Subject: Small driverless cart for our assembly lines

Hello,

Our people walk parts from one bench to the next all day. We want a small boxy cart that follows tape on the floor and does this alone: put parts on its tray and, after a pause, it leaves. We would take about 400 a year. It should be a middle-priced product.

It carries up to 30 kg at 0.3 m/s, in boxes up to 300 x 350 mm. Anything from 1.2 kg must start it. The operator chooses the pause, between 1 and 10 seconds. An empty cart must not set off because it was jolted. It runs to and fro without turning round, and one charge must last 15 hours of work.

The aisles are narrow: at most 400 mm wide, 500 mm long and 520 mm high, with everything that sticks out. Two people lift it into a van, so 25 kg at most. The floors are level, with joints up to 2 mm high. The magnetic tape is already down, 30 mm wide and 1.2 mm thick, and its reader has to run 15 mm above the floor.

It works among people. It must slow and stop for what stands in its way, cut its drive when it touches something at either end, and have an emergency stop. Switched off or flat, it must still roll when pushed by hand.

Some parts are oily, and the tray is wiped down every shift; nothing that drips may reach the electrics. People rest a full 30 kg box on the front or rear rim before they slide it in, and the empty cart must not tip over. Fuses and the battery's plug must be reachable without unloading.

Please tell us what you would build.

Regards,
Production engineering

The designer's answer:

**What the cart has to withstand**

I plan for a cart of 20.5 kg. With 30 kg on it, it weighs 50.5 x 9.81 = 495 N. Three cases decide the running gear: climbing a 2 mm joint fully loaded, 294 N resting on a tray rim while the cart is empty, and uneven floor under the drive wheels. A fourth decides the tray: it must notice 1.2 kg and later carry 30.

**Design decisions**

1. **Three layers: chassis, cabinet, tray.** The tray covers the whole 350 x 400 mm plan, because the boxes need 300 x 350. A single welded box would be stiffer, but would bury the drives and wiring. The cabinet therefore lifts off the chassis after eight screws and two plugs.

2. **Two drive wheels in the middle, a castor near each corner.** This runs alike both ways. With six wheels on a rigid frame, a hollow in the floor can leave a drive wheel hanging. Spring-pressed drives cure that, but their grip stays the same when the load grows. The 2 mm joint needs about 70 N of pull, so 70 / 0.6 = 117 N would have to press on the tyres always. That is 58% of the empty cart's weight, with no margin when loaded.

3. **So each drive wheel shares a rocker with a rear castor.** The pivot lies 60 mm behind the axle and the castor's stem 89 mm behind the pivot. With the load central, the tyres carry 44% of the weight forwards (218 N) and 40% backwards (198 N), and this grows with the payload. The rocker swings 3.8° one way, to a rubber buffer, and 1.6° the other, to a long nut on the castor's stem.

4. **Short-trail castors, 17 mm.** Turned inward, they touch the floor 132 mm from the middle, and the rim is 68 mm further out. On the front rim the empty cart tips at 201 x 132 / 68 = 390 N. On the rear rim it first leans 1.6° back on its rockers, which moves the load outward, and it tips at about 201 x 128 / 79 = 326 N. A 30 mm trail on the same stems would bring the front down to 295 N, and the rear below the payload.

5. **Two 24 V planetary gear motors, 2.7 N m each.** On 125 mm wheels:

| | Needed | Available |
|---|---|---|
| Pull over a 2 mm joint | 165 N on the leading castors x 0.43 = about 70 N | motors 2 x 2.7 / 0.0625 = 86 N rated; grip 0.6 x 198 = 119 N |
| Speed | 0.3 m/s = 46 rpm | 50 rpm |

   Forwards, the drive's own pull moves some load from the tyres to the castors: the joint then needs about 72 N, and roughly 109 N of grip is left. The wheel is dished over the nose of the motor carrier, so that the tread runs in the plane of a 6000 bearing and its load passes the gearbox by. There is no holding brake; the floors are level.

6. **A floating tray with four microswitches.** Load cells would weigh the parts, but need amplifiers and overload stops. A light barrier would start the cart for a hand. The tray weighs 2.1 kg (20.6 N). Four long, soft springs of 0.226 N/mm, squeezed by 30 mm, lift it with 27.2 N. It clicks 2.5 mm lower, at 29.4 N plus 0.6 N for the levers, so 9.4 N (0.96 kg) in the middle starts the cart. Springs 10% too strong would need 1.26 kg, so they are sorted into matched sets, each less than 8% too strong as a whole. After 3 mm, collars on the studs land on acetal bushes, and the payload goes into the deck close to the end walls.

7. **Drips are led away from the switches.** The tray is stainless 304. Rubber plugs close the holes above the switch strikers, nylon washers seal the stud screws, and a 5 mm rubber collar surrounds each switch's window in the deck.

8. **Stopping: infrared first, contact second.** Four infrared sensors at each end look ahead. The resistor brake should stop the loaded cart in about 40 mm, an estimate still to be tested. A foam bumper that yields this much, squeezed by two thirds, would be 60 mm thick; two of them make the cart 520 mm long, which is too much. I use a steel contact bar, 20 mm proud with 5 mm of travel, on four spring-loaded pins. At its stop it is still 15 mm proud, ahead of the start button (14.5) and the sunken emergency stops (13).

9. **Power.** The 24 V pack has lithium cells, six in series, which average about 6 x 3.7 = 22.2 V. With 26 Ah that is 577 Wh, or 19.2 hours at an estimated mean of 30 W, and still 15.4 when the pack has aged to 80%. A 20 Ah pack would give 14.8 hours even when new. Two emergency stops in series and the leading bumper's two switches feed the relay of the motor rail. Each end wall has a stop, since whoever stands in front of the cart can't reach one at the rear past its load. Relays in the motor leads open when the cart is off, so a pushed cart doesn't drive its own electronics.

10. **Cables.** Four boards stand on one upright plate, facing a louvred door in the right wall. Sensor leads pass the chassis through one bushing at each end. Each motor lead hangs in a bow for the rocker's swing, with a strain relief in a keyhole that lets its plug through.

**How 400 a year are made**

- Chassis, bridges, walls and deck: steel DC01, 0.91 to 1.9 mm, laser-cut and folded. Press tools or a moulded cabinet would not pay at this volume. Bends have an inside radius of one thickness.
- Drive hangers: DC01, 2.66 mm; their pin holes are reamed in line after welding.
- Guide hangers, battery shelf and cradle, electronics plate: galvanised DX51D, with no paint. Switch brackets: sawn 6063-T6 angle.
- Door: turret-punched, because it needs louvres.
- Motor carriers: milled 6061-T6, alike above and below the axle, so one part serves both sides.
- Wheels: turned 6061-T6 hubs with TPU moulded on.
- Bumper, hinge and rocker pins, tray studs: turned stainless 303. Tray bushes and bumper blocks: acetal.
- Bought: motors, bearings, castors, battery, sensors, switches, lock, lights and connectors.

**Order of assembly**

1. Press nuts into the chassis, weld in two pilot pins, then powder-coat.
2. Fit sensors, lower controls and bumpers.
3. Build each rocker on the bench and pin it into the rear bridge. Screw that up from below, then the front bridge with its castors.
4. Add the battery shelf, the electronics plate and the battery.
5. Weld and coat the cabinet; fit door, controls and tray switches.
6. Hold the tray down on its springs while the locknuts go on. With the tray on its lower stops, set each striker three quarters of a turn past its switch's click, and plug the holes.
7. Lower the cabinet onto the pilot pins, screw it from below, and connect its plugs through the door.

For service, the door gives access to the battery plug with the tray loaded, and must do so to the fuses.

**Check against the brief**

The changes asked for below are not yet in the model that follows, and all of them must be made before its release.

| Target | Verdict |
|---|---|
| Size 400 x 500 x 520 | Met: 363 over the lock and screws, 445 over the bumper screws (496 with foam bumpers), 460 high |
| 25 kg | To be weighed: planned 20.5 kg, though the assemblies add up to nearer 23, without the changes, which may add 2 at most |
| Boxes 300 x 350 | Met: about 342 x 392 inside the hems |
| 30 kg over 2 mm joints | Met by calculation with the load central: with a cart of 25 kg, 72 x 55 / 50.5 = 78 N, against 86 N rated, 160 N at the motors' peak and about 119 N of grip; to be tested |
| 0.3 m/s | Met on the level at the pack's mean voltage, where the lightly loaded motors give at least 50 x 22.2 / 24 = 46 rpm; over a joint on a low battery it may be slower. The speed on a nearly empty pack has to be worked out, and a lower gear ratio chosen if it falls short |
| Runs to and fro | Tape reader, infrared sensors and bumper at each end; to be tested |
| 15 hours | Met by calculation when new: 22.2 x 26 / 30 = 19.2. Not shown at 80% of its capacity: 15.4 holds only if the mean draw is as estimated, and above 30.8 W the pack must be larger; mean draw to be tested |
| Starts at 1.2 kg | Met by calculation with matched springs: 0.96 kg in the middle, less elsewhere |
| Pause of 1 to 10 s | Four-step knob: 1, 3, 5 and 10 s |
| No start from a jolt | To be tested: 6.6 N holds the tray up, about 0.3 g, and the pause begins anew when a switch opens |
| No tipping | Met at the middle of either rim, 326 N at worst against 294; missed for a load right on a corner with the castors badly turned. A skid under each corner of the chassis must catch this; its clearance over the joints has to be worked out |
| Reader 15 mm above the floor | Met with the cart level; when it leans back on its rocker stops, the front reader rises to about 22 mm, which the tray's sliding stops must prevent |
| Stops for obstacles | To be tested |
| Cuts drive on touch | Met in part: only the bar feels a touch, 31 to 46 mm above the floor; an overhanging edge that meets the cabinet first is missed until the foam bumpers are fitted |
| Emergency stop | Met: one in each end wall, in series |
| Rolls by hand | To be tested |
| Drips | To be tested |
| Fuses and plug reachable | Met for the plug. The fuses' board lies about 290 mm in from the door, and the fuses themselves have yet to be drawn on it, within reach |
| Middle price | Not costed; parts and labour have to be priced before release |

**Weak spots**

- The bumper's 5 mm is far less than the stopping distance. What the infrared misses is struck with up to 0.5 x 50.5 x 0.3² = 2.3 J. A pressure-sensitive foam bumper, 48 mm thick and up to the tray's rim, with openings for sensors, lights and controls, palm-wide at the emergency stops, must replace each bar; it must clear the floating tray, and its top must slope down so that no box can rest on it. A stronger brake must stop the cart within the 32 mm it yields; this is to be tested.
- A full load well ahead of the middle leaves too little grip for a sure start against a tape edge. Full loads belong in the middle.
- With 30 kg more than about 100 mm behind the middle, the cart settles 1.6° back onto its rocker stops. Sliding stops in the tray must prevent both by keeping small, heavy boxes near the middle; how near, and the springs for the added weight, have to be worked out.

design.py (build123d, millimetres) builds the pieces and their assembly, and ends with product, the parts list, where each made piece names the folder of its shop programs. Its other words: bodies: what moves as one, the first standing still; joins: how the copies of a body hold; joints: a tree, each at 0 in the pose drawn; stops: copies that meet at the end of a range; followers: pushed along until they touch; rolls: how it runs on the floor; springs: their two ends; cables: drawn only; order: each copy with the way it comes from, and how far; show: about six seconds of the product at work; along: threaded on before the wire is fixed; in_place: wound, tied or threaded where it sits; carries: the load of its use; yearly: how many are made in a year; spec: the ratings, loads, sizes and flows of such a product; drives: what moves each axis; tools: tool points with their payload. Part 1 of 3:

FILE: design.py
"""Tape-guided transport cart with a load-sensing tray. x across, the front toward -y, z up, origin on the floor between the drive wheels."""
import math

from build123d import *


# Sheet gauges, with an inside bend radius of one thickness
T_SKIN, T_LIGHT, T_MID, T_CHASSIS, T_HEAVY, T_PLATE = 0.91, 1.21, 1.52, 1.9, 2.66, 6.35
CORNER_GAP = 0.2  # between two flanges of a welded corner
CLEAR = {3: 3.4, 4: 4.5, 5: 5.5, 6: 6.6, 10: 10.5}  # clearance holes, by screw size
PITCH = {2: 0.4, 3: 0.5, 4: 0.7, 5: 0.8, 6: 1, 10: 1.5}
CLINCH = {4: (5.4, 7.9, 2), 5: (6.4, 8.7, 2)}  # self-clinching nuts: hole, body, height

# Outside
WIDTH, LENGTH = 350, 400
SKIRT_Z, CHASSIS_Z, CABINET_Z = 30, 106, 415
TRAY_GAP, TRAY_H, TRAY_HEM = 5, 40, 5
TRAY_Z = CABINET_Z + TRAY_GAP
UNDER_Z = CHASSIS_Z - T_CHASSIS

# Skirt controls: x, z
IR_X, IR_Z, IR_THREAD = (-122.5, -37.5, 37.5, 122.5), 88, 18
POWER_AT, POWER_RIM, POWER_CUT = (-92, 76), (26.5, 13.5), (24, 11.5)
POWER_LENS_D, POWER_LENS_UP = 2.5, 10.5  # pilot lens in the rim
RETURN_AT, RETURN_THREAD = (-65, 82), 12
JACK_AT, JACK_THREAD = (-65, 63), 8
METER_AT, METER_RIM, METER_CUT, METER_WINDOW = (79.5, 66.5), (64, 33), (61, 30), (45, 21)
METER_BEVEL = 2  # from the window down to the display
METER_DISPLAY = [size - 2 * METER_BEVEL for size in METER_WINDOW]

# Cabinet controls: x, z
START_AT, START_THREAD = (0, 361), 24
MODE_AT, MODE_RIM, MODE_CUT = (-36, 258.5), (21, 15), (19.2, 13)
KNOB_AT, KNOB_THREAD, KNOB_STEP = (0, 258.5), 10, 30
KNOB_H, KNOB_SCREW_Z = 13.6, 9
PEG_R, PEG_PITCH, PEG_HOLE = 13, 4.3, 2.5  # three holes for the delay switch's peg
TICK_FROM, TICK_TO, TICK_W, TICK_DEEP = 15, 18, 0.4, 0.3
LAMP_X, LAMP_Z, LAMP_L, LAMP_H = 93.5, 135, 133, 16
LAMP_LEAD_X = 33.5  # the strips are self-adhesive, and the sleeves of their leads locate them
STOP_AT, STOP_THREAD, STOP_PANEL, STOP_DEEP = (0, 340), 22, 2, 47  # emergency stop in the rear wall
FRONT_STOP_AT = (125, 340)  # the front wall's, between the socket's way to a tray locknut and the right wall's return
POCKET_W, POCKET_DEEP, POCKET_MOUTH = 71, 26, 68  # sinks each behind its bumper

# Guide sensors
GUIDE_L, GUIDE_D, GUIDE_H, GUIDE_TOP = 92, 20, 23, 38
GUIDE_X, GUIDE_SCREW_Z = 32, (50, 62)
GUIDE_IN = 12  # the sensor's middle behind the skirt
GUIDE_HANGER_W, GUIDE_HANGER_T = 22, T_CHASSIS

# Bumpers; at their stops they still stand proud of the knob and the buttons
BUMPER_Z, BUMPER_H, BUMPER_PROUD, BUMPER_TRAVEL, BUMPER_END = 38.5, 15, 20, 5, 14
BUMPER_PIN_X = (152, 164.5)
BUMPER_LIP, BUMPER_NOTCH = 6, (12, 4)  # the lower flange, and the room in the upper one for the guide hangers' screws
PIN_D, PIN_HEAD_D, PIN_HEAD_H, PIN_TAP = 7, 10, 2.5, 9
BLOCK_X, BLOCK_L, BLOCK_W, BLOCK_SCREW_X = 152, 40, 14, (136.5, 143.5)
BLOCK_BORE, BLOCK_PILOT = PIN_D + 0.3, 2.3
PIN_L = BUMPER_PROUD - T_LIGHT + T_CHASSIS + BLOCK_W
BUMPER_SWITCH_X, BUMPER_SWITCH_Z = 85, BUMPER_Z + (BUMPER_H - T_LIGHT) / 2  # level with the bumper's upper flange

# The bumpers' sealed long-stroke switches
SEALED_L, SEALED_T, SEALED_H, SEALED_BELOW, SEALED_PITCH, SEALED_WINDOW = 13.3, 5.4, 10, 4.7, 8.3, (16, 6.4)
SEALED_HINGE, SEALED_LEVER, SEALED_LIFT, SEALED_LEAD_D, SEALED_LEAD_Y = (-5.6, 5.7), 13, 25.5, 2.6, -2.5
SEALED_PRESSED = 6.7  # the lever over the holes at the bumper's stop: it trips at 9.8 +-0.7, and ends at 6.2

# The tray's lever microswitches, and the brackets of both kinds
SWITCH_L, SWITCH_T, SWITCH_PITCH, SWITCH_TAB_X, SWITCH_TAB_MID, SWITCH_TAB_END = 19.8, 6.4, 9.5, 8, 0.8, 10.4
SWITCH_H, SWITCH_BELOW, SWITCH_HINGE, SWITCH_LIFT, SWITCH_PLUNGER_X, SWITCH_TIP_X, SWITCH_WINDOW = 10.2, 2.9, (-8.6, 7.6), 12.5, -2.5, 7, (21, 7.4)
SWITCH_PRESSED = 8.6  # the lever over the holes at the tray's stop: it trips at 9.14, also with only its end of the tray down, and ends at 8.31
BRACKET_W, BRACKET_FOOT, BRACKET_LEG, BRACKET_T, BRACKET_PITCH, BRACKET_HOLE = 24, 12, 8, 3, 14, 7
BRACKET_SEAT = SEALED_PRESSED - T_CHASSIS  # the switch's holes over the sheet

# Push-on tabs: thickness, width, length in the receptacle
SMALL_TAB, LARGE_TAB, RECEPTACLE_L = (0.5, 2.8, 4.8), (0.8, 4.8, 6.3), 16
CONTACT_GRIP = 0.04  # sprung contacts close this much tighter than what they hold
BUTTON_TAB_X, RETURN_DEEP, START_DEEP, ROCKER_TAB_X, ROCKER_DEEP = (-2, 2), 22, 45, (0, -7), 20

# Castors, and the bridge of the front pair
BRIDGE_SCREW_Y, BRIDGE_SCREW_Z = (102, 142), 49
BRIDGE_Y, BRIDGE_W, BRIDGE_END, BRIDGE_RIB, BRIDGE_ACCESS = 132, 88, 32, 14, 11
BRIDGE_L = WIDTH - 2 * (T_CHASSIS + 0.2)  # 0.2 a side for the coats; the skirts spring to its length
CASTOR_X, CASTOR_Y = 105, 149  # as far out as their swing clears the bumpers' blocks and brackets
CASTOR_H, CASTOR_D, CASTOR_W, CASTOR_TRAIL = 70, 50, 18, 17  # a short trail, so that the cart stands with its payload on the tray's rim
CASTOR_HEAD, CASTOR_CUP, CASTOR_KING, CASTOR_HUB, CASTOR_T, CASTOR_STEM, CASTOR_STEM_L = 36, 4, 12, 22, 2, 10, 20
CASTOR_AXLE = (-CASTOR_TRAIL, 0, CASTOR_D / 2 - CASTOR_H)

# Drives; lengths along the axle count outward from the gearbox's face
TRACK, WHEEL_D, WHEEL_W, TREAD = 290, 125, 28, 6
MOTOR_D, GEARBOX_L, CAN_L, ENCODER_L, MOTOR_PCD = 42, 42, 58, 12, 35
SHAFT_D, SHAFT_SHOULDER, SHAFT_END, KEY_W, KEY_L, KEY_AT, KEY_DEEP = 10, 3.5, 26, 3, 10, 20.5, 1.8
BEARING_D, BEARING_W, BEARING_INNER_D = 26, 8, 15.1  # 6000
SPACER_D, SPACER_L = 14, 3
BEARING_END = SHAFT_SHOULDER + BEARING_W
WHEEL_MID = SHAFT_SHOULDER + BEARING_W / 2  # the tread runs in the bearing's plane, so its load passes the gearbox by
WHEEL_IN, WHEEL_OUT = WHEEL_MID - WHEEL_W / 2, WHEEL_MID + WHEEL_W / 2
AXLE_Z, MOTOR_X = WHEEL_D / 2, TRACK / 2 - WHEEL_MID
HUB_D, HUB_RIM, HUB_BOSS_D, KEYWAY_TO = WHEEL_D - 2 * TREAD, 4, 22, 6.4
HUB_WEB_IN, HUB_END = BEARING_END + SPACER_L, SHAFT_END + 0.5
HUB_GROOVE_W, HUB_GROOVE_DEEP, HUB_GROOVE_PITCH = 3, 1.2, 14  # two grooves key the tread to the rim
WELL_W, WELL_L = 34, 108
EDGE_BREAK = 0.5  # lead-in of turned ends and bores
SLOT_W, SLOT_DEEP = 1.6, 1.2  # a screwdriver holds each pin and stud here while its screw is turned

# Rockers: each shares its load between a drive wheel and a rear castor, so that the tyres' grip grows with the payload
PIVOT_Y = 60  # behind the axle and level with it
CARRIER_X, CARRIER_T, CARRIER_HEAD, CARRIER_TAPER, CARRIER_END, CARRIER_CORNER = 112, 22, 54, (15, 76), 120, 12
CARRIER_TAIL, CARRIER_POCKET, NOSE_D, NOSE_END = 2 * (CASTOR_H - AXLE_Z), MOTOR_D + 0.6, 48, 11
CARRIER_MID = CARRIER_X - MOTOR_X
CARRIER_BACK, CARRIER_FACE = CARRIER_MID - CARRIER_T / 2, CARRIER_MID + CARRIER_T / 2
ARM_FROM, ARM_SCREW_Y = 79, (88, 111)
PIVOT_D, PIVOT_FIT, PIVOT_L, PIVOT_HEAD_D, PIVOT_HEAD_H, PIVOT_GROOVE = 10, 0.03, 62.5, 14, 2, (3, 8, 1.1)  # groove: from the head, diameter, width; for DIN 6799 8
PIVOT_BUSH_D, PIVOT_BUSH_L, PIVOT_BUSH_FLANGE, PIVOT_BUSH_RIM = 12, 10, 18, 1  # plastic bush 10 x 12 x 10
SLEEVE_D, SLEEVE_L = 16, 30
HANGER_W, HANGER_INSIDE, HANGER_BELOW, HANGER_TAPER, HANGER_SCREW_X, HANGER_SCREW_PITCH = 40, 55.5, 12, 8, 84, 28
HANGER_X, HANGER_Z = MOTOR_X + CARRIER_FACE + PIVOT_BUSH_RIM + 0.1 - HANGER_INSIDE / 2, UNDER_Z - T_CHASSIS
BEAM_FRONT, BEAM_BACK, BEAM_RIB, BEAM_EDGE, BEAM_PILOT = 38, 88, 20, 10, 8.5  # the rockers' bridge
STOP_NUT_FLATS, STOP_NUT_H, BUFFER_D, BUFFER_H = 17, 25, 20, 10
# Degrees by which the drive wheel drops until the castor's long nut meets the chassis, and rises until the carrier meets its buffer
ROCKER_DROP = round(math.degrees(math.atan((UNDER_Z - CASTOR_H - T_PLATE - STOP_NUT_H) / (CASTOR_Y - PIVOT_Y + STOP_NUT_FLATS / 2))), 1)
ROCKER_RISE = round(math.degrees(math.atan((UNDER_Z - BUFFER_H - AXLE_Z - CARRIER_HEAD / 2) / (PIVOT_Y + 0.42 * BUFFER_D))), 1)

# The cabinet's flanges and fastenings, and the louvred door in its right wall
END_FLANGE, SIDE_FLANGE, SIDE_FLANGE_MID, SIDE_RETURN, SIDE_NOTCH = 46, 22, 12, 14, 132
END_SCREW_AT, SIDE_SCREW_AT, WELD_NUT_HOLE = (52, 162), (162, 76), {4: 6, 5: 7}
PILOT_Y, PILOT_D, PILOT_L, PILOT_SEAT, PILOT_HOLE, PILOT_SLOT = 185, 5, 10, 5.2, 5.6, 8  # two pins locate the cabinet: a hole in front, a slot behind
LOCKNUT_ACCESS = 18  # a socket reaches the tray's locknuts straight from below
DOOR_Z, OPENING_L, OPENING_H, DOOR_GAP, DOOR_FLANGE = 248, 296, 220, 1.5, 18
DOOR_L, DOOR_H = OPENING_L - 2 * DOOR_GAP, OPENING_H - 2 * DOOR_GAP
LOUVRE_L, LOUVRE_W, LOUVRE_H, LOUVRE_Y, LOUVRE_PITCH, LOUVRE_COUNT = 60, 12, 5, 35, (110, 40), (2, 4)
HINGE_IN, HINGE_EDGE, HINGE_HOLE = 11, 12, 5.3
HINGE_Y = DOOR_L / 2 - HINGE_EDGE
HINGE_D, HINGE_HEAD_D, HINGE_HEAD_H, HINGE_L, HINGE_GROOVE = 5, 8, 1.5, 7.5, (5, 4, 0.8)  # groove: from the head, diameter, width; for DIN 6799 4
LUG_W, LUG_FOOT, LUG_LEG, HINGE_PLAY = 20, 20, 18, (0, 0.5)  # play below and above the door
HINGE_BUSH_D, HINGE_BUSH_L, HINGE_BUSH_FLANGE, HINGE_BUSH_RIM = 7, 3.5, 11, 1  # plastic bush 5 x 7 x 3.5
JAMB_L, JAMB_FOOT, JAMB_LEG, JAMB_Y = 120, 16, 13, -OPENING_L / 2 - 2
FOAM_W, FOAM_T, FOAM_SQUEEZED = 10, 3, 2  # strip on the jamb
JAMB_IN = DOOR_FLANGE + FOAM_SQUEEZED
LOCK_Y, LOCK_UP, LOCK_L, LOCK_W, LOCK_BARREL, LOCK_SCREWS = -105, 26, 80, 26, 18, (20, 52)
TONGUE_L, TONGUE_W, TONGUE_SQUARE, TONGUE_IN = 40, 20, 8, JAMB_IN + T_MID
TONGUE_RAMP, TONGUE_RAMP_ANGLE = 1.2, 16  # draws the door into the foam

# Tray mounting
TRAY_TRAVEL, STUD_X, STUD_Y, TRAY_SWITCH_Y = 3, 80, 180, 135  # the studs stand close to the end walls, which carry the payload
HAT_W, HAT_H, HAT_BRIM, HAT_L = 30, 12, 54, 388
STRIKER_L, STRIKER_OUT = 12, 2.1  # each is set from above, with the tray down: three quarters of a turn past its switch's click
DECK_DROP = BRACKET_SEAT + SWITCH_PRESSED + TRAY_TRAVEL + STRIKER_OUT  # the deck's face under the stiffeners
DECK_Z = TRAY_Z - HAT_H - DECK_DROP
TRAY_BUSH_D, TRAY_BUSH_L, TRAY_BUSH_BORE, TRAY_BUSH_FLANGE, TRAY_BUSH_RIM = 14, 14, 8.4, 20, 2
TRAY_BUSH_FLOAT = 0.3  # each bush finds its stud
TRAY_BUSH_GROOVE = (1.7, 12, 1.5)  # from the flange, diameter, width; for DIN 6799 12
STUD_D, STUD_COLLAR_D, STUD_SPIGOT_D, STUD_THREAD, STUD_THREAD_L, STUD_TAP = 8, 10, 7, 6, 12, 9
STUD_COLLAR_END = HAT_H + DECK_DROP - TRAY_BUSH_RIM - TRAY_TRAVEL
STUD_SHOULDER = HAT_H + DECK_DROP + TRAY_BUSH_L
STUD_RELIEF = (4.6, 2)  # diameter, width
TRAY_PLUG_HOLE, TRAY_PLUG_D, TRAY_PLUG_HEAD, TRAY_PLUG_BORE, TRAY_PLUG_BARB, TRAY_PLUG_NOSE = 8, 12, 1.5, 4, 0.7, 3  # rubber plugs shut the ways to the strikers
TRAY_SEAL = (4.3, 9, 0.8)  # nylon washers seal the studs' screws
COLLAR_ROOM, COLLAR_CORNER, COLLAR_SHIFT, COLLAR_WALL, COLLAR_H = (30, 26), 2, 5, 6, 5  # a dam round each switch: what reaches the deck drains at its corners, away from the boards

# Coil springs: wire, outside diameter, active coils, free length, fitted length
TRAY_SPRING = (0.8, 13.5, 9, 46.5, DECK_DROP - TRAY_BUSH_RIM)  # long and soft, in matched sets of four: they keep the empty tray on its upper stops, yet give under a light load
BUMPER_SPRING = (0.7, 9.1, 8, 21, BUMPER_PROUD - T_LIGHT)

# Battery and its shelf
SHELF_Z, SHELF_L, SHELF_W, SHELF_FOOT_L, SHELF_FOOT, SHELF_SCREWS = 136, 322, 128, 132, 19, (100, 148)
BATTERY_X, BATTERY_L, BATTERY_W, BATTERY_H, PAD_D, PAD_H = 25, 180, 76, 145, 14, 6
BATTERY_Z = SHELF_Z + T_LIGHT + PAD_H
CRADLE_L, CRADLE_W, CRADLE_H, CRADLE_SCREWS = 184, 80, 20, (120, 44)
STRAP_PITCH, STRAP_W, STRAP_T = 70, 25, 1.5
BATTERY_PLUG_AT = (4, 229)  # y, z on the end toward the door
BATTERY_WIRE, BATTERY_LEAD_AT = 3.2, (-51, 6)  # y, and height over the shelf, where the lead is tied

# Electronics plate and boards; places are y and the height over the plate's foot, or from a board's middle
PLATE_X, PLATE_Y, PLATE_W, PLATE_H, PLATE_FOOT, PLATE_RIB, PLATE_SCREW_IN, PLATE_SCREW_Y = -124, -16, 244, 235, 24, 14, 15, (-46, -20, 20, 46)
PLATE_T, STANDOFF_D, STANDOFF_L, BOARD_T, BOARD_HOLE, BOARD_CORNER = T_MID, 4.2, 10, 1.6, 3.2, 2
CONTROLLER_SIZE, POWER_SIZE, DRIVER_SIZE = (180, 100), (90, 112), (44, 84)
CONTROLLER_HOLES = [(u, v) for u in (-85, -30, 30, 85) for v in (-45, 45)]
POWER_HOLES = [(u, v) for u in (-40, 40) for v in (-51, 51)]
DRIVER_HOLES = [(u, v) for u in (-17.5, 17.5) for v in (-37.5, 37.5)]
# The power board stands beside the battery, so that its fuses face the door
BOARDS = {"controller": ((0, 176), CONTROLLER_HOLES), "power": ((-87, 64), POWER_HOLES), "left": ((0, 61), DRIVER_HOLES), "right": ((78, 61), DRIVER_HOLES)}
PLATE_WINDOWS = {"controller": (150, 64), "power": (56, 76)}
CHIP_AT, CHIP_H = (-5, 7), 1.2
# Headers with their plugs on, by series: pitch, height, amperes; and the holes of the heavy ones
PLUGS, PLUG_HOLES = {"PH": (2, 8, 2), "XH": (2.5, 9.8, 3), "VH": (3.96, 16.5, 10), "XT": (7.2, 24, 30)}, {"VH": 1.7, "XT": 4.5}
# Two sockets are of one kind only where they are wired alike
CONTROLLER_SOCKETS = {
    **{f"{end} {name}": (kind, u, 33 - 11 * row) for end, u in (("front", -80), ("rear", 80))
       for row, (name, kind) in enumerate((("IR 1", "XH3"), ("IR 2", "XH3"), ("IR 3", "XH3"), ("IR 4", "XH3"), ("guide", "XH4")))},
    "return": ("XH2", -80, -22), "cabinet": ("XH12", 4, 42), "delay": ("XH5", -48, 42), "link": ("XH10", -58, -42), "left driver": ("XH6", 0, -42), "right driver": ("XH6", 66, -42)}
POWER_SOCKETS = {
    "battery": ("XT60", 29, 38), "switch": ("VH3", -33, 26), "charger": ("VH4", -29, 38), "meter": ("PH4", -37, -8), "left driver": ("VH2", 36, -4), "right driver": ("VH2", 36, -20),
    "front bumper 1": ("PH2", -28, -49), "front bumper 2": ("PH2", -18, -49), "rear bumper 1": ("PH3", 14, -49), "rear bumper 2": ("PH3", 26, -49), "link": ("XH10", -5, 49)}
DRIVER_SOCKETS = {"signal": ("XH6", 0, 36), "supply": ("VH2", 0, 23), "motor": ("VH6", 0, -34)}
SOCKETS = {"controller": CONTROLLER_SOCKETS, "power": POWER_SOCKETS, "left": DRIVER_SOCKETS, "right": DRIVER_SOCKETS}
LOOM_AT, LOOM_HOLE = (-72, 125), 38.1  # sensor leads pass the chassis here, at both ends
MOTOR_LEAD_AT, MOTOR_LEAD_D = {"left": (-78, -78), "right": (-20, 102)}, 5
RELIEF_HOLE, RELIEF_FLATS, RELIEF_PANEL, RELIEF_HEAD, RELIEF_HEAD_T, RELIEF_LENGTH = 10, 9, 2, 13, 5.6, 14  # strain relief bushing 10 x 9
RELIEF_CORD_W = RELIEF_CORD_H = MOTOR_LEAD_D
KEYHOLE_D, KEYHOLE_OFFSET = 20, 17  # the plug for the motor, 16 x 7, passes here, and its lead slides across into the bushing's hole

UP, DOWN, RIGHT, LEFT, BACK, FORE = (0, 0, 1), (0, 0, -1), (1, 0, 0), (-1, 0, 0), (0, 1, 0), (0, -1, 0)
BOTH = (-1, 1)
ON, UNDER = (Align.CENTER, Align.CENTER, Align.MIN), (Align.CENTER, Align.CENTER, Align.MAX)
FRONT_FACE, REAR_FACE = Plane.XZ.offset(LENGTH / 2), Plane.XZ.offset(-LENGTH / 2)


# ---------------------------------------------------------------- Sheet features

def flange(corner, inward, along, length, height, t, ears=0, mitre=0):
    """A square bend and its flange. corner: middle of the sharp outer corner; inward runs over the base, along over the flange."""
    half = length / 2 + ears
    with BuildPart() as fold:
        with BuildSketch(Plane.YZ):
            with Locations((2 * t, 2 * t)):
                Circle(2 * t)
                Circle(t, mode=Mode.SUBTRACT)
            Rectangle(4 * t, 4 * t, mode=Mode.INTERSECT)
        extrude(amount=length / 2, both=True)
        with BuildSketch():
            Polygon((-half, 2 * t), (half, 2 * t), (half - mitre, height), (mitre - half, height), align=None)
        extrude(amount=t)
    return Plane(corner, Vector(along).cross(Vector(inward)), inward) * fold.part


def hem(edge, inward, length, leg, t):
    """Folds a wall's top back inside it. edge: the middle of the wall's outer face, where its flat ends."""
    with BuildPart() as fold:
        with BuildSketch(Plane.YZ):
            with Locations((0, 2 * t)):
                Circle(2 * t)
                Circle(t, mode=Mode.SUBTRACT)
            Rectangle(3 * t, 4 * t, align=Align.MIN, mode=Mode.INTERSECT)
            with Locations((-leg / 2, 3.5 * t)):
                Rectangle(leg, t)
        extrude(amount=length / 2, both=True)
    return Plane(edge, Vector(UP).cross(Vector(inward)), inward) * fold.part


def pan(width, length, height, t, top=None, closed=True, relief=0):
    """Four flanges round a floor. It stands on z = 0, or hangs from z = top. Closed: the end flanges cover the side flanges' edges.
    relief shortens the side bends, so that the punch passes between hemmed end flanges."""
    z, way = (0, UP) if top is None else (top, DOWN)
    with BuildPart() as box:
        with Locations((0, 0, z)):
            Box(width - 4 * t, length - 4 * t, t, align=ON if top is None else UNDER)
        for s in BOTH:
            add(flange((0, s * length / 2, z), (0, -s, 0), way, width - 4 * t, height, t, ears=2 * t * closed))
            add(flange((s * width / 2, 0, z), (-s, 0, 0), way, length - 4 * t - 2 * relief, height, t, ears=(t - CORNER_GAP) * closed + relief))
    return box.part


def folded(points, t):
    """The section of a strip whose middle line turns square corners at these points."""
    line = [Vector(p) for p in points]
    sides = [Vector(UP).cross((b - a).normalized()) * (t / 2) for a, b in zip(line, line[1:])]
    shifts = [sides[0], *(a + b for a, b in zip(sides, sides[1:])), sides[-1]]
    with BuildSketch() as section:
        Polygon(*(p - s for p, s in zip(line, shifts)), *[p + s for p, s in zip(line, shifts)][::-1], align=None)
        for k in range(1, len(line) - 1):
            inside = shifts[k] * math.copysign(1, sides[k - 1].cross(sides[k]).Z)
            fillet(section.vertices().sort_by_distance(line[k] + inside)[0], t)
            fillet(section.vertices().sort_by_distance(line[k] - inside)[0], 2 * t)
    return section.sketch


def angle(width, foot, leg, t):
    """A bracket: its foot lies on z = 0 and runs along +y, its leg rises along +z."""
    with BuildPart() as bracket:
        extrude(Plane.YZ * folded([(foot, t / 2), (t / 2, t / 2), (t / 2, leg)], t), amount=width / 2, both=True)
        fillet(bracket.edges().filter_by(Axis.Z).group_by(Axis.Y)[-1] + bracket.edges().filter_by(Axis.Y).group_by(Axis.Z)[-1], 2)
    return bracket.part


# ---------------------------------------------------------------- Chassis

def lead_keyhole():
    with BuildSketch() as keyhole:
        Circle(RELIEF_HOLE / 2)
        Rectangle(RELIEF_HOLE, RELIEF_FLATS, mode=Mode.INTERSECT)
        with Locations((-KEYHOLE_OFFSET, 0)):
            Circle(KEYHOLE_D / 2)
            Rectangle(KEYHOLE_OFFSET, MOTOR_LEAD_D + 0.4, align=(Align.MIN, Align.CENTER))
    return keyhole.sketch


def make_chassis():
    t = T_CHASSIS
    with BuildPart() as chassis:
        add(pan(WIDTH, LENGTH, CHASSIS_Z - SKIRT_Z, t, top=CHASSIS_Z))  # its corners are welded shut and ground, but drawn as folded
        with BuildSketch(Plane.XY.offset(CHASSIS_Z)):
            with GridLocations(TRACK, 0, 2, 1):
                RectangleRounded(WELL_W, WELL_L, 5)
            for x, y in (END_SCREW_AT, SIDE_SCREW_AT):
                with GridLocations(2 * x, 2 * y, 2, 2):
                    Circle(CLEAR[6] / 2)
            with Locations((0, PIVOT_Y)), GridLocations(2 * HANGER_SCREW_X, HANGER_SCREW_PITCH, 2, 2):
                Circle(CLINCH[5][0] / 2)
            with GridLocations(*SHELF_SCREWS, 2, 2):
                Circle(CLINCH[4][0] / 2)
            with GridLocations(0, 2 * PILOT_Y, 1, 2):
                Circle(PILOT_SEAT / 2)
            with Locations(*[(LOOM_AT[0], s * LOOM_AT[1]) for s in BOTH]):
                Circle(LOOM_HOLE / 2)
            with Locations(*MOTOR_LEAD_AT.values()):
                add(lead_keyhole())
        extrude(amount=-t, mode=Mode.SUBTRACT)
        with BuildSketch(FRONT_FACE, REAR_FACE.offset(t)):  # alike at both ends
            with Locations(*[(x, IR_Z) for x in IR_X]):
                Circle(IR_THREAD / 2 + 0.25)
            for xs, zs, d in (((GUIDE_X,), GUIDE_SCREW_Z, CLEAR[4]), (BUMPER_PIN_X, (BUMPER_Z,), PIN_D + 0.5), (BLOCK_SCREW_X, (BUMPER_Z,), CLEAR[3])):
                with Locations(*[(s * x, z) for s in BOTH for x in xs for z in zs]):
                    Circle(d / 2)
            with Locations(*[(s * BUMPER_SWITCH_X, BUMPER_SWITCH_Z) for s in BOTH]):
                RectangleRounded(*SEALED_WINDOW, 1)
                with Locations(*[(s * BRACKET_PITCH / 2, -SEALED_T / 2 - BRACKET_HOLE) for s in BOTH]):
                    Circle(CLEAR[3] / 2)
        extrude(amount=-t, mode=Mode.SUBTRACT)
        with BuildSketch(FRONT_FACE):
            with Locations(POWER_AT):
                Rectangle(*POWER_CUT, rotation=90)
            with Locations(RETURN_AT):
                Circle(RETURN_THREAD / 2 + 0.1)
            with Locations(JACK_AT):
                Circle(JACK_THREAD / 2 + 0.1)
            with Locations(METER_AT):
                Rectangle(*METER_CUT)
        extrude(amount=-t, mode=Mode.SUBTRACT)
        with BuildSketch(Plane.YZ):
            with Locations(*[(s * y, BRIDGE_SCREW_Z) for s in BOTH for y in BRIDGE_SCREW_Y]):
                Circle(CLEAR[4] / 2)
        extrude(amount=WIDTH, both=True, mode=Mode.SUBTRACT)
    return chassis.part


def make_castor_bridge():
    """Cross member between the side skirts; the front castors' heads seat on z = 0."""
    t = T_CHASSIS
    with BuildPart() as bridge:
        Box(BRIDGE_L - 4 * t, BRIDGE_W - 4 * t, t, align=ON)
        for s in BOTH:
            add(flange((0, s * BRIDGE_W / 2, t), (0, -s, 0), DOWN, BRIDGE_L - 6 * t, BRIDGE_RIB, t))
            add(flange((s * BRIDGE_L / 2, 0, t), (-s, 0, 0), DOWN, BRIDGE_W - 6 * t, BRIDGE_END, t))
        with BuildSketch():
            with Locations(*[(s * CASTOR_X, BRIDGE_Y - CASTOR_Y) for s in BOTH]):
                Circle(CLEAR[CASTOR_STEM] / 2)
            with Locations(*[(s * END_SCREW_AT[0], BRIDGE_Y - END_SCREW_AT[1]) for s in BOTH]):  # the cabinet's screws go up through these
                Circle(BRIDGE_ACCESS / 2)
        extrude(amount=t, mode=Mode.SUBTRACT)
        with BuildSketch(Plane.YZ):
            with Locations(*[(BRIDGE_Y - y, BRIDGE_SCREW_Z - CASTOR_H) for y in BRIDGE_SCREW_Y]):
                Circle(CLINCH[4][0] / 2)
        extrude(amount=BRIDGE_L, both=True, mode=Mode.SUBTRACT)
    return bridge.part


def make_bumper():
    """Contact bar with folded ends; its face lies on z = 0, and its upper flange stops on the skirt."""
    t, depth = T_LIGHT, BUMPER_PROUD - BUMPER_TRAVEL
    with BuildPart() as bumper:
        Box(WIDTH - 4 * t, BUMPER_H - 4 * t, t, align=UNDER)
        for s, leg in zip(BOTH, (BUMPER_LIP, depth)):
            add(flange((0, s * BUMPER_H / 2, 0), (0, -s, 0), DOWN, WIDTH - 4 * t, leg, t, ears=2 * t))
            add(flange((s * WIDTH / 2, 0, 0), (-s, 0, 0), DOWN, BUMPER_H - 4 * t, BUMPER_END, t, ears=t - CORNER_GAP))
        with BuildSketch(Plane.XZ):
            with Locations(*[(s * GUIDE_X, -depth) for s in BOTH]):
                RectangleRounded(BUMPER_NOTCH[0], 2 * BUMPER_NOTCH[1], 2)
        extrude(amount=BUMPER_H, both=True, mode=Mode.SUBTRACT)
        with Locations(*[(s * x, 0) for s in BOTH for x in BUMPER_PIN_X]):
            Hole(CLEAR[4] / 2)
    return bumper.part


def make_bumper_pin():
    with BuildPart() as pin:
        Cylinder(PIN_D / 2, PIN_L, align=UNDER)
        with Locations((0, 0, -PIN_L)):
            Cylinder(PIN_HEAD_D / 2, PIN_HEAD_H, align=UNDER)
        chamfer(pin.edges().group_by(Axis.Z)[0] + pin.edges().group_by(Axis.Z)[-1], EDGE_BREAK)
        add([tapped_hole(4, PIN_TAP), driver_slot(-PIN_L - PIN_HEAD_H)], mode=Mode.SUBTRACT)
    return pin.part


def make_bumper_block():
    with BuildPart() as block:
        Box(BLOCK_L, BLOCK_W, BLOCK_W, align=UNDER)
        with Locations(*[(x - BLOCK_X, 0) for x in BUMPER_PIN_X]):
            CounterSinkHole(BLOCK_BORE / 2, BLOCK_BORE / 2 + EDGE_BREAK, counter_sink_angle=90)
        with Locations(*[(x - BLOCK_X, 0) for x in BLOCK_SCREW_X]):
            Hole(BLOCK_PILOT / 2)
    return block.part


def bracket_for(pitch):
    with BuildPart() as bracket:
        with BuildSketch(Plane.YZ):
            Rectangle(BRACKET_FOOT, BRACKET_LEG, align=Align.MIN)
            with Locations((BRACKET_T, BRACKET_T)):
                Rectangle(BRACKET_FOOT, BRACKET_LEG, align=Align.MIN, mode=Mode.SUBTRACT)
        extrude(amount=BRACKET_W / 2, both=True)
        with Locations(*[(s * BRACKET_PITCH / 2, BRACKET_HOLE, BRACKET_T) for s in BOTH]):
            Hole(3 / 2)  # tapped M3
        with Locations(Plane.XZ), Locations(*[(s * pitch / 2, BRACKET_SEAT) for s in BOTH]):
            Hole(2 / 2)  # tapped M2
    return bracket.part


def make_switch_bracket():
    return bracket_for(SWITCH_PITCH)


def make_bumper_bracket():
    return bracket_for(SEALED_PITCH)


def make_guide_hanger():
    with BuildPart() as hanger:
        add(angle(GUIDE_HANGER_W, GUIDE_SCREW_Z[1] - GUIDE_TOP + 7, GUIDE_IN + 7, GUIDE_HANGER_T))
        with Locations(*[(0, z - GUIDE_TOP, GUIDE_HANGER_T) for z in GUIDE_SCREW_Z]):
            Hole(CLINCH[4][0] / 2)
        with Locations(Plane.XZ), Locations((0, GUIDE_IN)):
            Hole(CLEAR[4] / 2)
    return hanger.part


# ---------------------------------------------------------------- Drive

def tapped_hole(d, depth):
    """A blind thread down from z = 0, with its core hole three pitches deeper."""
    core, floor = d - PITCH[d], depth + 3 * PITCH[d]
    with BuildPart() as hole:
        with BuildSketch(Plane.XZ):
            Polygon((0, 0), (0, -floor - 0.3 * core), (core / 2, -floor), (core / 2, -depth), (d / 2, -depth), (d / 2, 0), align=None)
        revolve(axis=Axis.Z)
    return hole.part


def driver_slot(z):
    """Across the lower end of a turned piece, which lies at z."""
    with BuildPart() as slot:
        with Locations((0, 0, z)):
            Box(20, SLOT_W, SLOT_DEEP, align=ON)
    return slot.part


def make_rocker_bridge():
    """Cross member that takes the rockers' load to the side skirts; it lies against the chassis at z = 0."""
    t, low = T_CHASSIS, BRIDGE_SCREW_Z - UNDER_Z
    well_x, well_y, end_y = (TRACK - WELL_W) / 2, WELL_L / 2 + 2, BEAM_BACK - 3 * t
    half = [(well_x, BEAM_FRONT), (well_x, well_y), (BRIDGE_L / 2 - 2 * t, well_y), (BRIDGE_L / 2 - 2 * t, BEAM_BACK - 2 * t)]
    near, far = BRIDGE_SCREW_Y[0] - BEAM_EDGE, BRIDGE_SCREW_Y[1] + BEAM_EDGE
    with BuildPart() as bridge:
        with BuildSketch():
            Polygon(*half, *[(-x, y) for x, y in half[::-1]], align=None)
            with Locations((0, PIVOT_Y)), GridLocations(2 * HANGER_SCREW_X, HANGER_SCREW_PITCH, 2, 2):
                Circle(CLEAR[5] / 2, mode=Mode.SUBTRACT)
            for x, y, d in ((*SIDE_SCREW_AT, CLEAR[6]), (SHELF_SCREWS[0] / 2, SHELF_SCREWS[1] / 2, BEAM_PILOT)):  # two of the cabinet's screws hold its ends, and two of the shelf's nuts locate it
                with Locations((-x, y), (x, y)):
                    Circle(d / 2, mode=Mode.SUBTRACT)
        extrude(amount=-t)
        add(flange((0, BEAM_BACK, 0), FORE, DOWN, BRIDGE_L - 6 * t, BEAM_RIB, t))
        for s in BOTH:
            add(flange((s * BRIDGE_L / 2, (well_y + end_y) / 2, 0), (-s, 0, 0), DOWN, end_y - well_y, BEAM_RIB, t))
            with BuildSketch(Plane.YZ.offset(s * (BRIDGE_L - t) / 2)):
                Polygon((well_y, -BEAM_RIB), (near, low - BEAM_EDGE), (far, low - BEAM_EDGE), (far, low + BEAM_EDGE), (end_y, -BEAM_RIB), align=None)
                with Locations(*[(y, low) for y in BRIDGE_SCREW_Y]):
                    Circle(CLINCH[4][0] / 2, mode=Mode.SUBTRACT)
            extrude(amount=t / 2, both=True)
    return bridge.part


def make_drive_hanger():
    """Fork for a rocker's pin, spot-welded under the bridge at z = 0; +x is toward the wheel."""
    t, pin = T_HEAVY, AXLE_Z - HANGER_Z
    with BuildPart() as hanger:
        Box(HANGER_INSIDE - 2 * t, HANGER_W, t, align=UNDER)
        for s in BOTH:
            add(flange((s * (HANGER_INSIDE / 2 + t), 0, 0), (-s, 0, 0), DOWN, HANGER_W, HANGER_BELOW - pin, t, mitre=HANGER_TAPER))
        fillet(hanger.edges().filter_by(Axis.X).group_by(Axis.Z)[0], 5)
        with Locations((HANGER_SCREW_X - HANGER_X, 0)), GridLocations(0, HANGER_SCREW_PITCH, 1, 2):
            Hole(CLEAR[5] / 2)
        with Locations(Plane.YZ), Locations((0, pin)):
            Hole(PIVOT_D / 2)
    return hanger.part


def carrier_outline():
    """Alike above and below the axle, so that one carrier serves both sides."""
    head, tail = CARRIER_HEAD / 2, CARRIER_TAIL / 2
    half = [(-head, -head), (CARRIER_TAPER[0], -head), (CARRIER_TAPER[1], -tail), (CARRIER_END, -tail)]
    with BuildSketch() as outline:
        Polygon(*half, *[(x, -y) for x, y in half[::-1]], align=None)
        fillet(outline.vertices().sort_by(Axis.X)[:-2], CARRIER_CORNER)
    return outline.sketch


def make_motor_carrier():
    """The rocker's beam, with a nose that reaches into the wheel. z runs outward along the axle from the gearbox's face, x to the rear."""
    with BuildPart() as carrier:
        extrude(Plane.XY.offset(CARRIER_BACK) * carrier_outline(), amount=CARRIER_T)
        with BuildSketch(Plane.XY.offset(CARRIER_FACE)):
            Circle(NOSE_D / 2)
        extrude(amount=NOSE_END - CARRIER_FACE)
        Cylinder(CARRIER_POCKET / 2, -CARRIER_BACK, align=UNDER, mode=Mode.SUBTRACT)
        with Locations(Location((0, 0, NOSE_END)), Location((0, 0, 0), (180, 0, 0))):  # H7: the gearbox's pilot, and the bearing, which floats in it
            CounterSinkHole(BEARING_D / 2, BEARING_D / 2 + EDGE_BREAK, depth=NOSE_END, counter_sink_angle=90)
        with PolarLocations(MOTOR_PCD / 2, 4, 45):
            Hole(CLEAR[4] / 2, depth=NOSE_END)
        with Locations(Location((PIVOT_Y, 0, CARRIER_FACE)), Location((PIVOT_Y, 0, CARRIER_BACK), (180, 0, 0))):  # H7: a bush from each side
            CounterSinkHole(PIVOT_BUSH_D / 2, PIVOT_BUSH_D / 2 + EDGE_BREAK, depth=CARRIER_T, counter_sink_angle=90)
        with Locations(Plane.XZ), Locations(*[(y, CARRIER_MID) for y in ARM_SCREW_Y]):
            Hole(6 / 2)  # tapped M6
    return carrier.part


def make_castor_arm():
    """Lengthens the carrier's tail to the castor, whose stem is the z axis; it is turned over for the left side."""
    with BuildPart() as arm:
        with BuildSketch() as outline:
            Circle(CASTOR_HEAD / 2)
            Rectangle(CASTOR_HEAD, CASTOR_Y - ARM_FROM, align=(Align.CENTER, Align.MAX))
            fillet(outline.vertices().group_by(Axis.Y)[0], 3)
            Circle(CLEAR[CASTOR_STEM] / 2, mode=Mode.SUBTRACT)
            with Locations(*[(CARRIER_X - CASTOR_X, y - CASTOR_Y) for y in ARM_SCREW_Y]):
                Circle(CLEAR[6] / 2, mode=Mode.SUBTRACT)
        extrude(amount=T_PLATE)
    return arm.part


def clipped_pin(d, length, head_d, head_h, groove):
    """A pin with a groove for an E-clip; its head bears on z = 0."""
    at, root, w = groove
    with BuildPart() as pin:
        Cylinder(head_d / 2, head_h, align=ON)
        Cylinder(d / 2, length, align=UNDER)
        chamfer(pin.edges().group_by(Axis.Z)[0], EDGE_BREAK)
        with BuildSketch(Plane.XY.offset(-at)):
            Circle(d)
            Circle(root / 2, mode=Mode.SUBTRACT)
        extrude(amount=-w, mode=Mode.SUBTRACT)
    return pin.part


def make_rocker_pin():
    return clipped_pin(PIVOT_D - PIVOT_FIT, PIVOT_L, PIVOT_HEAD_D, PIVOT_HEAD_H, PIVOT_GROOVE)


def tread_keys():
    """The section of the two grooves in the rim, which the tread fills."""
    with BuildSketch() as keys:
        with Locations((HUB_D / 2 - HUB_GROOVE_DEEP / 2, WHEEL_MID)), GridLocations(0, HUB_GROOVE_PITCH, 1, 2):
            Rectangle(HUB_GROOVE_DEEP, HUB_GROOVE_W)
    return keys.sketch


def make_wheel_hub():
    """Dished toward the carrier's nose."""
    dish = HUB_D / 2 - HUB_RIM
    with BuildPart() as hub:
        with BuildSketch(Plane.XZ) as profile:
            Polygon((SHAFT_D / 2, HUB_WEB_IN), (dish, HUB_WEB_IN), (dish, WHEEL_IN), (HUB_D / 2, WHEEL_IN), (HUB_D / 2, WHEEL_OUT),
                    (HUB_BOSS_D / 2, WHEEL_OUT), (HUB_BOSS_D / 2, HUB_END), (SHAFT_D / 2, HUB_END), align=None)
            chamfer(profile.vertices().sort_by_distance((SHAFT_D / 2, HUB_WEB_IN))[0], 0.3)
            add(tread_keys(), mode=Mode.SUBTRACT)
        revolve(axis=Axis.Z)
        with Locations((KEYWAY_TO / 2, 0, 0)):
            Box(KEYWAY_TO, KEY_W, HUB_END, align=ON, mode=Mode.SUBTRACT)  # DIN 6885, 3 x 3
    return hub.part


def make_tyre():
    """Polyurethane tread, crowned so that the cart steers easily."""
    edge = WHEEL_D / 2 - 0.8
    with BuildPart() as tyre:
        with BuildSketch(Plane.XZ) as profile:
            with BuildLine():
                Polyline((edge, WHEEL_OUT), (HUB_D / 2, WHEEL_OUT), (HUB_D / 2, WHEEL_IN), (edge, WHEEL_IN))
                ThreePointArc((edge, WHEEL_IN), (WHEEL_D / 2, WHEEL_MID), (edge, WHEEL_OUT))
            make_face()
            fillet(profile.vertices().group_by(Axis.X)[-1], 2.5)
            add(tread_keys())
        revolve(axis=Axis.Z)
    return tyre.part


def make_spring(wire, outer, coils, free, fitted):
    with BuildPart() as spring:
        Cylinder(outer / 2, fitted, align=ON)
        Hole(outer / 2 - wire)
    return spring.part


def make_tray_spring():
    return make_spring(*TRAY_SPRING)


def make_bumper_spring():
    return make_spring(*BUMPER_SPRING)


# ---------------------------------------------------------------- Battery shelf and electronics plate

def make_battery_shelf():
    """Spans both wheel wells, and so guards the wheels; its top is z = 0."""
    t, floor = T_LIGHT, CHASSIS_Z - SHELF_Z
    y = (SHELF_W - t) / 2
    with BuildPart() as shelf:
        extrude(Plane.YZ * folded([(-y, floor + 2 * t), (-y, -t / 2), (y, -t / 2), (y, floor + 2 * t)], t), amount=SHELF_L / 2, both=True)
        for s in BOTH:
            add(flange((0, s * (SHELF_W / 2 - t), floor), UP, (0, s, 0), SHELF_FOOT_L, SHELF_FOOT, t))
        with GridLocations(*SHELF_SCREWS, 2, 2):
            Hole(CLEAR[4] / 2)
        with BuildSketch():
            with Locations(*[(PLATE_X - PLATE_SCREW_IN, y) for y in PLATE_SCREW_Y]):
                Circle(CLINCH[4][0] / 2)
            with Locations((BATTERY_X, 0)):
                with GridLocations(*CRADLE_SCREWS, 2, 2):
                    Circle(CLINCH[4][0] / 2)
                with GridLocations(STRAP_PITCH, CRADLE_W + STRAP_T, 2, 2):
                    RectangleRounded(STRAP_W + 1, 4, 0.5)
        extrude(amount=-t, mode=Mode.SUBTRACT)
    return shelf.part


def make_battery_cradle():
    with BuildPart() as cradle:
        add(pan(CRADLE_L, CRADLE_W, CRADLE_H, T_LIGHT, closed=False))
        with GridLocations(*CRADLE_SCREWS, 2, 2):
            Hole(CLEAR[4] / 2)
    return cradle.part


def make_electronics_plate():
    """The boards' side is z = 0; the foot stands on y = 0."""
    t = PLATE_T
    with BuildPart() as plate:
        with Locations((PLATE_Y, (PLATE_H + 2 * t) / 2)):
            Box(PLATE_W - 4 * t, PLATE_H - 2 * t, t, align=UNDER)
        add(flange((PLATE_Y, 0, 0), BACK, DOWN, PLATE_W - 4 * t, PLATE_FOOT, t))
        for s in BOTH:
            add(flange((PLATE_Y + s * PLATE_W / 2, (PLATE_H + 2 * t) / 2, 0), (-s, 0, 0), DOWN, PLATE_H - 2 * t, PLATE_RIB, t))
        with Locations(*[(x + u, y + v) for (x, y), holes in BOARDS.values() for u, v in holes]):
            Hole(STANDOFF_D / 2)
        with BuildSketch():
            for board, size in PLATE_WINDOWS.items():
                with Locations(BOARDS[board][0]):
                    RectangleRounded(*size, 6)
        extrude(amount=-t, mode=Mode.SUBTRACT)
        with Locations(Plane.XZ), Locations(*[(y, -PLATE_SCREW_IN) for y in PLATE_SCREW_Y]):
            Hole(CLEAR[4] / 2, depth=t)
    return plate.part


def ways(kind):
    return 2 if kind == "XT60" else int(kind[2:])


def make_board(size, holes, sockets):
    with BuildPart() as board:
        with BuildSketch():
            RectangleRounded(*size, BOARD_CORNER)
            with Locations(*holes):
                Circle(BOARD_HOLE / 2, mode=Mode.SUBTRACT)
            for kind, u, v in sockets.values():
                if kind[:2] in PLUG_HOLES:
                    with Locations((u, v)), GridLocations(PLUGS[kind[:2]][0], 0, ways(kind), 1):
                        Circle(PLUG_HOLES[kind[:2]] / 2, mode=Mode.SUBTRACT)
        extrude(amount=BOARD_T)
    return board.part


def make_controller_board():
    return make_board(CONTROLLER_SIZE, CONTROLLER_HOLES, CONTROLLER_SOCKETS)


def make_power_board():
    return make_board(POWER_SIZE, POWER_HOLES, POWER_SOCKETS)


def make_driver_board():
    return make_board(DRIVER_SIZE, DRIVER_HOLES, DRIVER_SOCKETS)


# ---------------------------------------------------------------- Cabinet

def end_wall(pilot_length):
    """The front wall before its cut-outs, with the flange that is screwed to the chassis."""
    t = T_SKIN
    with BuildPart() as wall:
        with BuildSketch(FRONT_FACE):
            with Locations((0, CHASSIS_Z + 2 * t)):
                Rectangle(WIDTH, CABINET_Z - CHASSIS_Z - 2 * t, align=(Align.CENTER, Align.MIN))
        extrude(amount=-t)
        add(flange((0, -LENGTH / 2, CHASSIS_Z), UP, BACK, WIDTH, END_FLANGE, t, mitre=END_FLANGE - 2 * t))
        with BuildSketch(Plane.XY.offset(CHASSIS_Z)):
            for x, y, d in ((*END_SCREW_AT, WELD_NUT_HOLE[5]), (STUD_X, STUD_Y, LOCKNUT_ACCESS)):
                with Locations((-x, -y), (x, -y)):
                    Circle(d / 2)
            with Locations((0, -PILOT_Y)):
                if pilot_length > PILOT_HOLE:
                    SlotOverall(pilot_length, PILOT_HOLE, rotation=90)
                else:
                    Circle(PILOT_HOLE / 2)
        extrude(amount=t, mode=Mode.SUBTRACT)
    return wall.part

def make_front_wall():
    with BuildPart() as wall:
        add(end_wall(PILOT_HOLE))
        with BuildSketch(FRONT_FACE):
            with Locations(START_AT):
                Circle(START_THREAD / 2 + 0.25)
            with Locations(MODE_AT):
                Rectangle(*MODE_CUT, rotation=90)
            with Locations(FRONT_STOP_AT):
                RectangleRounded(POCKET_MOUTH, POCKET_MOUTH, 3)
            with Locations(KNOB_AT):
                Circle(KNOB_THREAD / 2 + 0.1)
                with Locations((0, PEG_R)), GridLocations(PEG_PITCH, 0, 3, 1):
                    Circle(PEG_HOLE / 2)
            with Locations((-LAMP_X, LAMP_Z), (LAMP_X, LAMP_Z)):
                with GridLocations(2 * LAMP_LEAD_X, 0, 2, 1):
                    Circle(CLEAR[6] / 2)
        extrude(amount=-T_SKIN, mode=Mode.SUBTRACT)
        with BuildSketch(FRONT_FACE):  # a tick for each delay
            with Locations(KNOB_AT), PolarLocations((TICK_FROM + TICK_TO) / 2, 4, 0, 4 * KNOB_STEP):
                Rectangle(TICK_TO - TICK_FROM, TICK_W)
        extrude(amount=-TICK_DEEP, mode=Mode.SUBTRACT)
    return wall.part


def make_rear_wall():
    with BuildPart() as wall:
        add(end_wall(PILOT_SLOT))
        with BuildSketch(FRONT_FACE):
            with Locations(STOP_AT):
                RectangleRounded(POCKET_MOUTH, POCKET_MOUTH, 3)
        extrude(amount=-T_SKIN, mode=Mode.SUBTRACT)
    return wall.part


def make_stop_pocket():
    """Its rim is tack-welded behind an end wall."""
    with BuildPart() as pocket:
        add(pan(POCKET_W, POCKET_W, POCKET_DEEP, T_SKIN))
        Hole(STOP_THREAD / 2 + 0.15)
    return pocket.part


def make_left_wall():
    """Drawn at +x. Its two upright flanges lie behind the end walls and are spot-welded to them."""
    t, length = T_SKIN, LENGTH - 2 * T_SKIN
    height = CABINET_Z - CHASSIS_Z - 2 * t
    with BuildPart() as wall:
        with Locations((WIDTH / 2 - t / 2, 0, CABINET_Z)):
            Box(t, length - 4 * t, height, align=UNDER)
        for s in BOTH:
            add(flange((WIDTH / 2, s * length / 2, CABINET_Z - height / 2), (0, -s, 0), LEFT, height, SIDE_RETURN, t))
        add(flange((WIDTH / 2, 0, CHASSIS_Z), UP, LEFT, length - 7 * t, SIDE_FLANGE, t, mitre=SIDE_FLANGE - 2 * t))
        with BuildSketch(Plane.XY.offset(CHASSIS_Z)):
            with Locations((WIDTH / 2 - SIDE_FLANGE, 0)):
                RectangleRounded(2 * (SIDE_FLANGE - SIDE_FLANGE_MID), SIDE_NOTCH, 3)  # clears the wheel and the shelf
            with Locations(*[(SIDE_SCREW_AT[0], s * SIDE_SCREW_AT[1]) for s in BOTH]):
                Circle(WELD_NUT_HOLE[5] / 2)
        extrude(amount=t, mode=Mode.SUBTRACT)
    return wall.part


def make_right_wall():
    with BuildPart() as wall:
        add(make_left_wall())
        with BuildSketch(Plane.YZ.offset(WIDTH / 2)):
            with Locations((0, DOOR_Z)):
                RectangleRounded(OPENING_L, OPENING_H, 1)
        extrude(amount=-T_SKIN, mode=Mode.SUBTRACT)
    return wall.part


def make_deck():
    """Sunken top of the cabinet; its face is z = 0, and its flanges are spot-welded inside the walls."""
    t, x, y = T_MID, WIDTH / 2 - T_SKIN, LENGTH / 2 - T_SKIN
    end, side, height = WIDTH / 2 - SIDE_RETURN - 2, LENGTH / 2 - 6, CABINET_Z - DECK_Z
    quarter = [(x - 2 * t, side), (end, y - 2 * t)]
    half = quarter + [(-u, v) for u, v in quarter[::-1]]
    with BuildPart() as deck:
        with BuildSketch():
            Polygon(*half, *[(-u, -v) for u, v in half], align=None)
            with GridLocations(2 * STUD_X, 2 * STUD_Y, 2, 2):
                Circle(TRAY_BUSH_D / 2 + TRAY_BUSH_FLOAT, mode=Mode.SUBTRACT)
            with Locations(*[Location((sx * STUD_X, sy * TRAY_SWITCH_Y + sx * SWITCH_TIP_X), -90 * sx) for sx in BOTH for sy in BOTH]):
                RectangleRounded(*SWITCH_WINDOW, 1, mode=Mode.SUBTRACT)
                with Locations(*[(s * BRACKET_PITCH / 2, SWITCH_T / 2 + BRACKET_HOLE) for s in BOTH]):
                    Circle(CLEAR[3] / 2, mode=Mode.SUBTRACT)
        extrude(amount=-t)
        for s in BOTH:
            add(flange((0, s * y, -t), (0, -s, 0), UP, 2 * end, height, t))
            add(flange((s * x, 0, -t), (-s, 0, 0), UP, 2 * side, height, t))
    return deck.part


def louvre():
    """The hood of one louvre, standing on z = 0 and open toward -y."""
    l, w, h = LOUVRE_L / 2, LOUVRE_W / 2, LOUVRE_H
    with BuildPart() as hood:
        with BuildSketch(Plane.YZ):
            Polygon((-w, 0), (w, 0), (-w, h), align=None)
        extrude(amount=l, both=True)
        with BuildSketch(Plane.XZ):
            Polygon((-l, 0), (l, 0), (l - h, h), (h - l, h), align=None)
        extrude(amount=w, both=True, mode=Mode.INTERSECT)
    return hood.part


def make_door():
    """Its face is z = 0, the hinge at +x."""
    with BuildPart() as door:
        add(pan(DOOR_L, DOOR_H, DOOR_FLANGE, T_SKIN, top=0, closed=False))
        with Locations((LOUVRE_Y, 0)), GridLocations(*LOUVRE_PITCH, *LOUVRE_COUNT):
            add(louvre())
        with Locations((LOUVRE_Y, 0, -T_SKIN)), GridLocations(*LOUVRE_PITCH, *LOUVRE_COUNT):
            add(louvre(), mode=Mode.SUBTRACT)
        with Locations((LOCK_Y, LOCK_UP)):
            Hole(LOCK_BARREL / 2 + 0.25)
            with Locations(*[(0, -down) for down in LOCK_SCREWS]):
                Hole(CLEAR[4] / 2)
        with Locations(Plane.XZ), Locations((HINGE_Y, -HINGE_IN)):
            Hole(HINGE_HOLE / 2)
    return door.part


def make_hinge_lug():
    with BuildPart() as lug:
        add(angle(LUG_W, LUG_FOOT, LUG_LEG, T_MID))
        with Locations(Plane.XZ), Locations((0, HINGE_IN - T_SKIN)):
            Hole(HINGE_BUSH_D / 2)
    return lug.part


def make_hinge_pin():
    return clipped_pin(HINGE_D, HINGE_L, HINGE_HEAD_D, HINGE_HEAD_H, HINGE_GROOVE)


def make_door_jamb():
    """Z-strip inside the wall (x = 0): the door shuts on the foam of its free leg, and the tongue turns behind it."""
    t = T_MID
    leg = T_SKIN - JAMB_IN - t / 2
    with BuildPart() as jamb:
        extrude(folded([(-t / 2, -JAMB_FOOT), (-t / 2, 0), (leg, 0), (leg, JAMB_LEG)], t), amount=JAMB_L / 2, both=True)
    return jamb.part


def make_lock_tongue():
    with BuildPart() as tongue:
        with BuildSketch() as outline:
            Circle(TONGUE_W / 2)
            with Locations((-TONGUE_L / 2, 0)):
                Rectangle(TONGUE_L, TONGUE_W)
            fillet(outline.vertices().group_by(Axis.X)[0], 6)
            Rectangle(TONGUE_SQUARE + 0.2, TONGUE_SQUARE + 0.2, mode=Mode.SUBTRACT)
        extrude(amount=-T_HEAVY)
        with BuildSketch(Plane.YZ):
            edge = TONGUE_W / 2
            Polygon((edge, 0), (edge - TONGUE_RAMP / math.tan(math.radians(TONGUE_RAMP_ANGLE)), 0), (edge, -TONGUE_RAMP), align=None)
        extrude(amount=TONGUE_L, both=True, mode=Mode.SUBTRACT)
    return tongue.part


def make_door_foam():
    with BuildPart() as foam:
        Box(FOAM_W, JAMB_L, FOAM_T, align=ON)
    return foam.part


# ---------------------------------------------------------------- Tray

def make_tray():
    t, wall = T_SKIN, TRAY_H - 2 * T_SKIN
    with BuildPart() as tray:
        add(pan(WIDTH, LENGTH, wall, t, relief=3 * t))  # its corners are TIG-welded shut and brushed, but drawn as folded
        for s in BOTH:
            add(hem((0, s * LENGTH / 2, wall), (0, -s, 0), WIDTH - 2 * (t + CORNER_GAP), TRAY_HEM, t))
            add(hem((s * WIDTH / 2, 0, wall), (-s, 0, 0), LENGTH - 2 * (4 * t + CORNER_GAP), TRAY_HEM, t))
        for y, d in ((STUD_Y, CLEAR[4]), (TRAY_SWITCH_Y, TRAY_PLUG_HOLE)):  # the studs' screws, and the plugged ways to the strikers
            with GridLocations(2 * STUD_X, 2 * y, 2, 2):
                Hole(d / 2)
    return tray.part


def make_tray_stiffener():
    """Hat section, spot-welded under the tray's floor at z = 0."""
    t = T_LIGHT
    x, low = (HAT_W - t) / 2, t / 2 - HAT_H
    line = [(-HAT_BRIM / 2, -t / 2), (-x, -t / 2), (-x, low), (x, low), (x, -t / 2), (HAT_BRIM / 2, -t / 2)]
    with BuildPart() as hat:
        extrude(Plane.XZ * folded(line, t), amount=HAT_L / 2, both=True)
        with GridLocations(0, 2 * STUD_Y, 1, 2):
            Hole(STUD_SPIGOT_D / 2 + 0.15)
        with GridLocations(0, 2 * TRAY_SWITCH_Y, 1, 2):
            Hole(WELD_NUT_HOLE[4] / 2)
    return hat.part


def make_tray_stud():
    """Down from the tray's floor: spigot through the stiffener, stop collar, running length, thread for the locknut."""
    relief_d, relief_w = STUD_RELIEF
    steps = ((STUD_SPIGOT_D, HAT_H), (STUD_COLLAR_D, STUD_COLLAR_END), (STUD_D, STUD_SHOULDER), (relief_d, STUD_SHOULDER + relief_w), (STUD_THREAD, STUD_SHOULDER + STUD_THREAD_L))
    with BuildPart() as stud:
        top = 0
        for d, end in steps:
            with Locations((0, 0, -top)):
                Cylinder(d / 2, end - top, align=UNDER)
            top = end
        chamfer(stud.edges().group_by(Axis.Z)[0] + stud.edges().group_by(Axis.Z)[-1], EDGE_BREAK)
        add([tapped_hole(4, STUD_TAP), driver_slot(-top)], mode=Mode.SUBTRACT)
    return stud.part


def make_tray_bush():
    at, d, w = TRAY_BUSH_GROOVE
    with BuildPart() as bush:
        Cylinder(TRAY_BUSH_FLANGE / 2, TRAY_BUSH_RIM, align=ON)
        Cylinder(TRAY_BUSH_D / 2, TRAY_BUSH_L, align=UNDER)
        chamfer(bush.edges().group_by(Axis.Z)[0], EDGE_BREAK)
        Hole(TRAY_BUSH_BORE / 2)
        with BuildSketch(Plane.XY.offset(-at)):
            Circle(TRAY_BUSH_D)
            Circle(d / 2, mode=Mode.SUBTRACT)
        extrude(amount=-w, mode=Mode.SUBTRACT)
    return bush.part


def make_switch_collar():
    """Self-adhesive rubber frame on the deck, round a switch's window and its bracket."""
    with BuildPart() as collar:
        with BuildSketch():
            RectangleRounded(*[size + 2 * COLLAR_WALL for size in COLLAR_ROOM], COLLAR_CORNER + COLLAR_WALL)
            RectangleRounded(*COLLAR_ROOM, COLLAR_CORNER, mode=Mode.SUBTRACT)
        extrude(amount=COLLAR_H)
    return collar.part
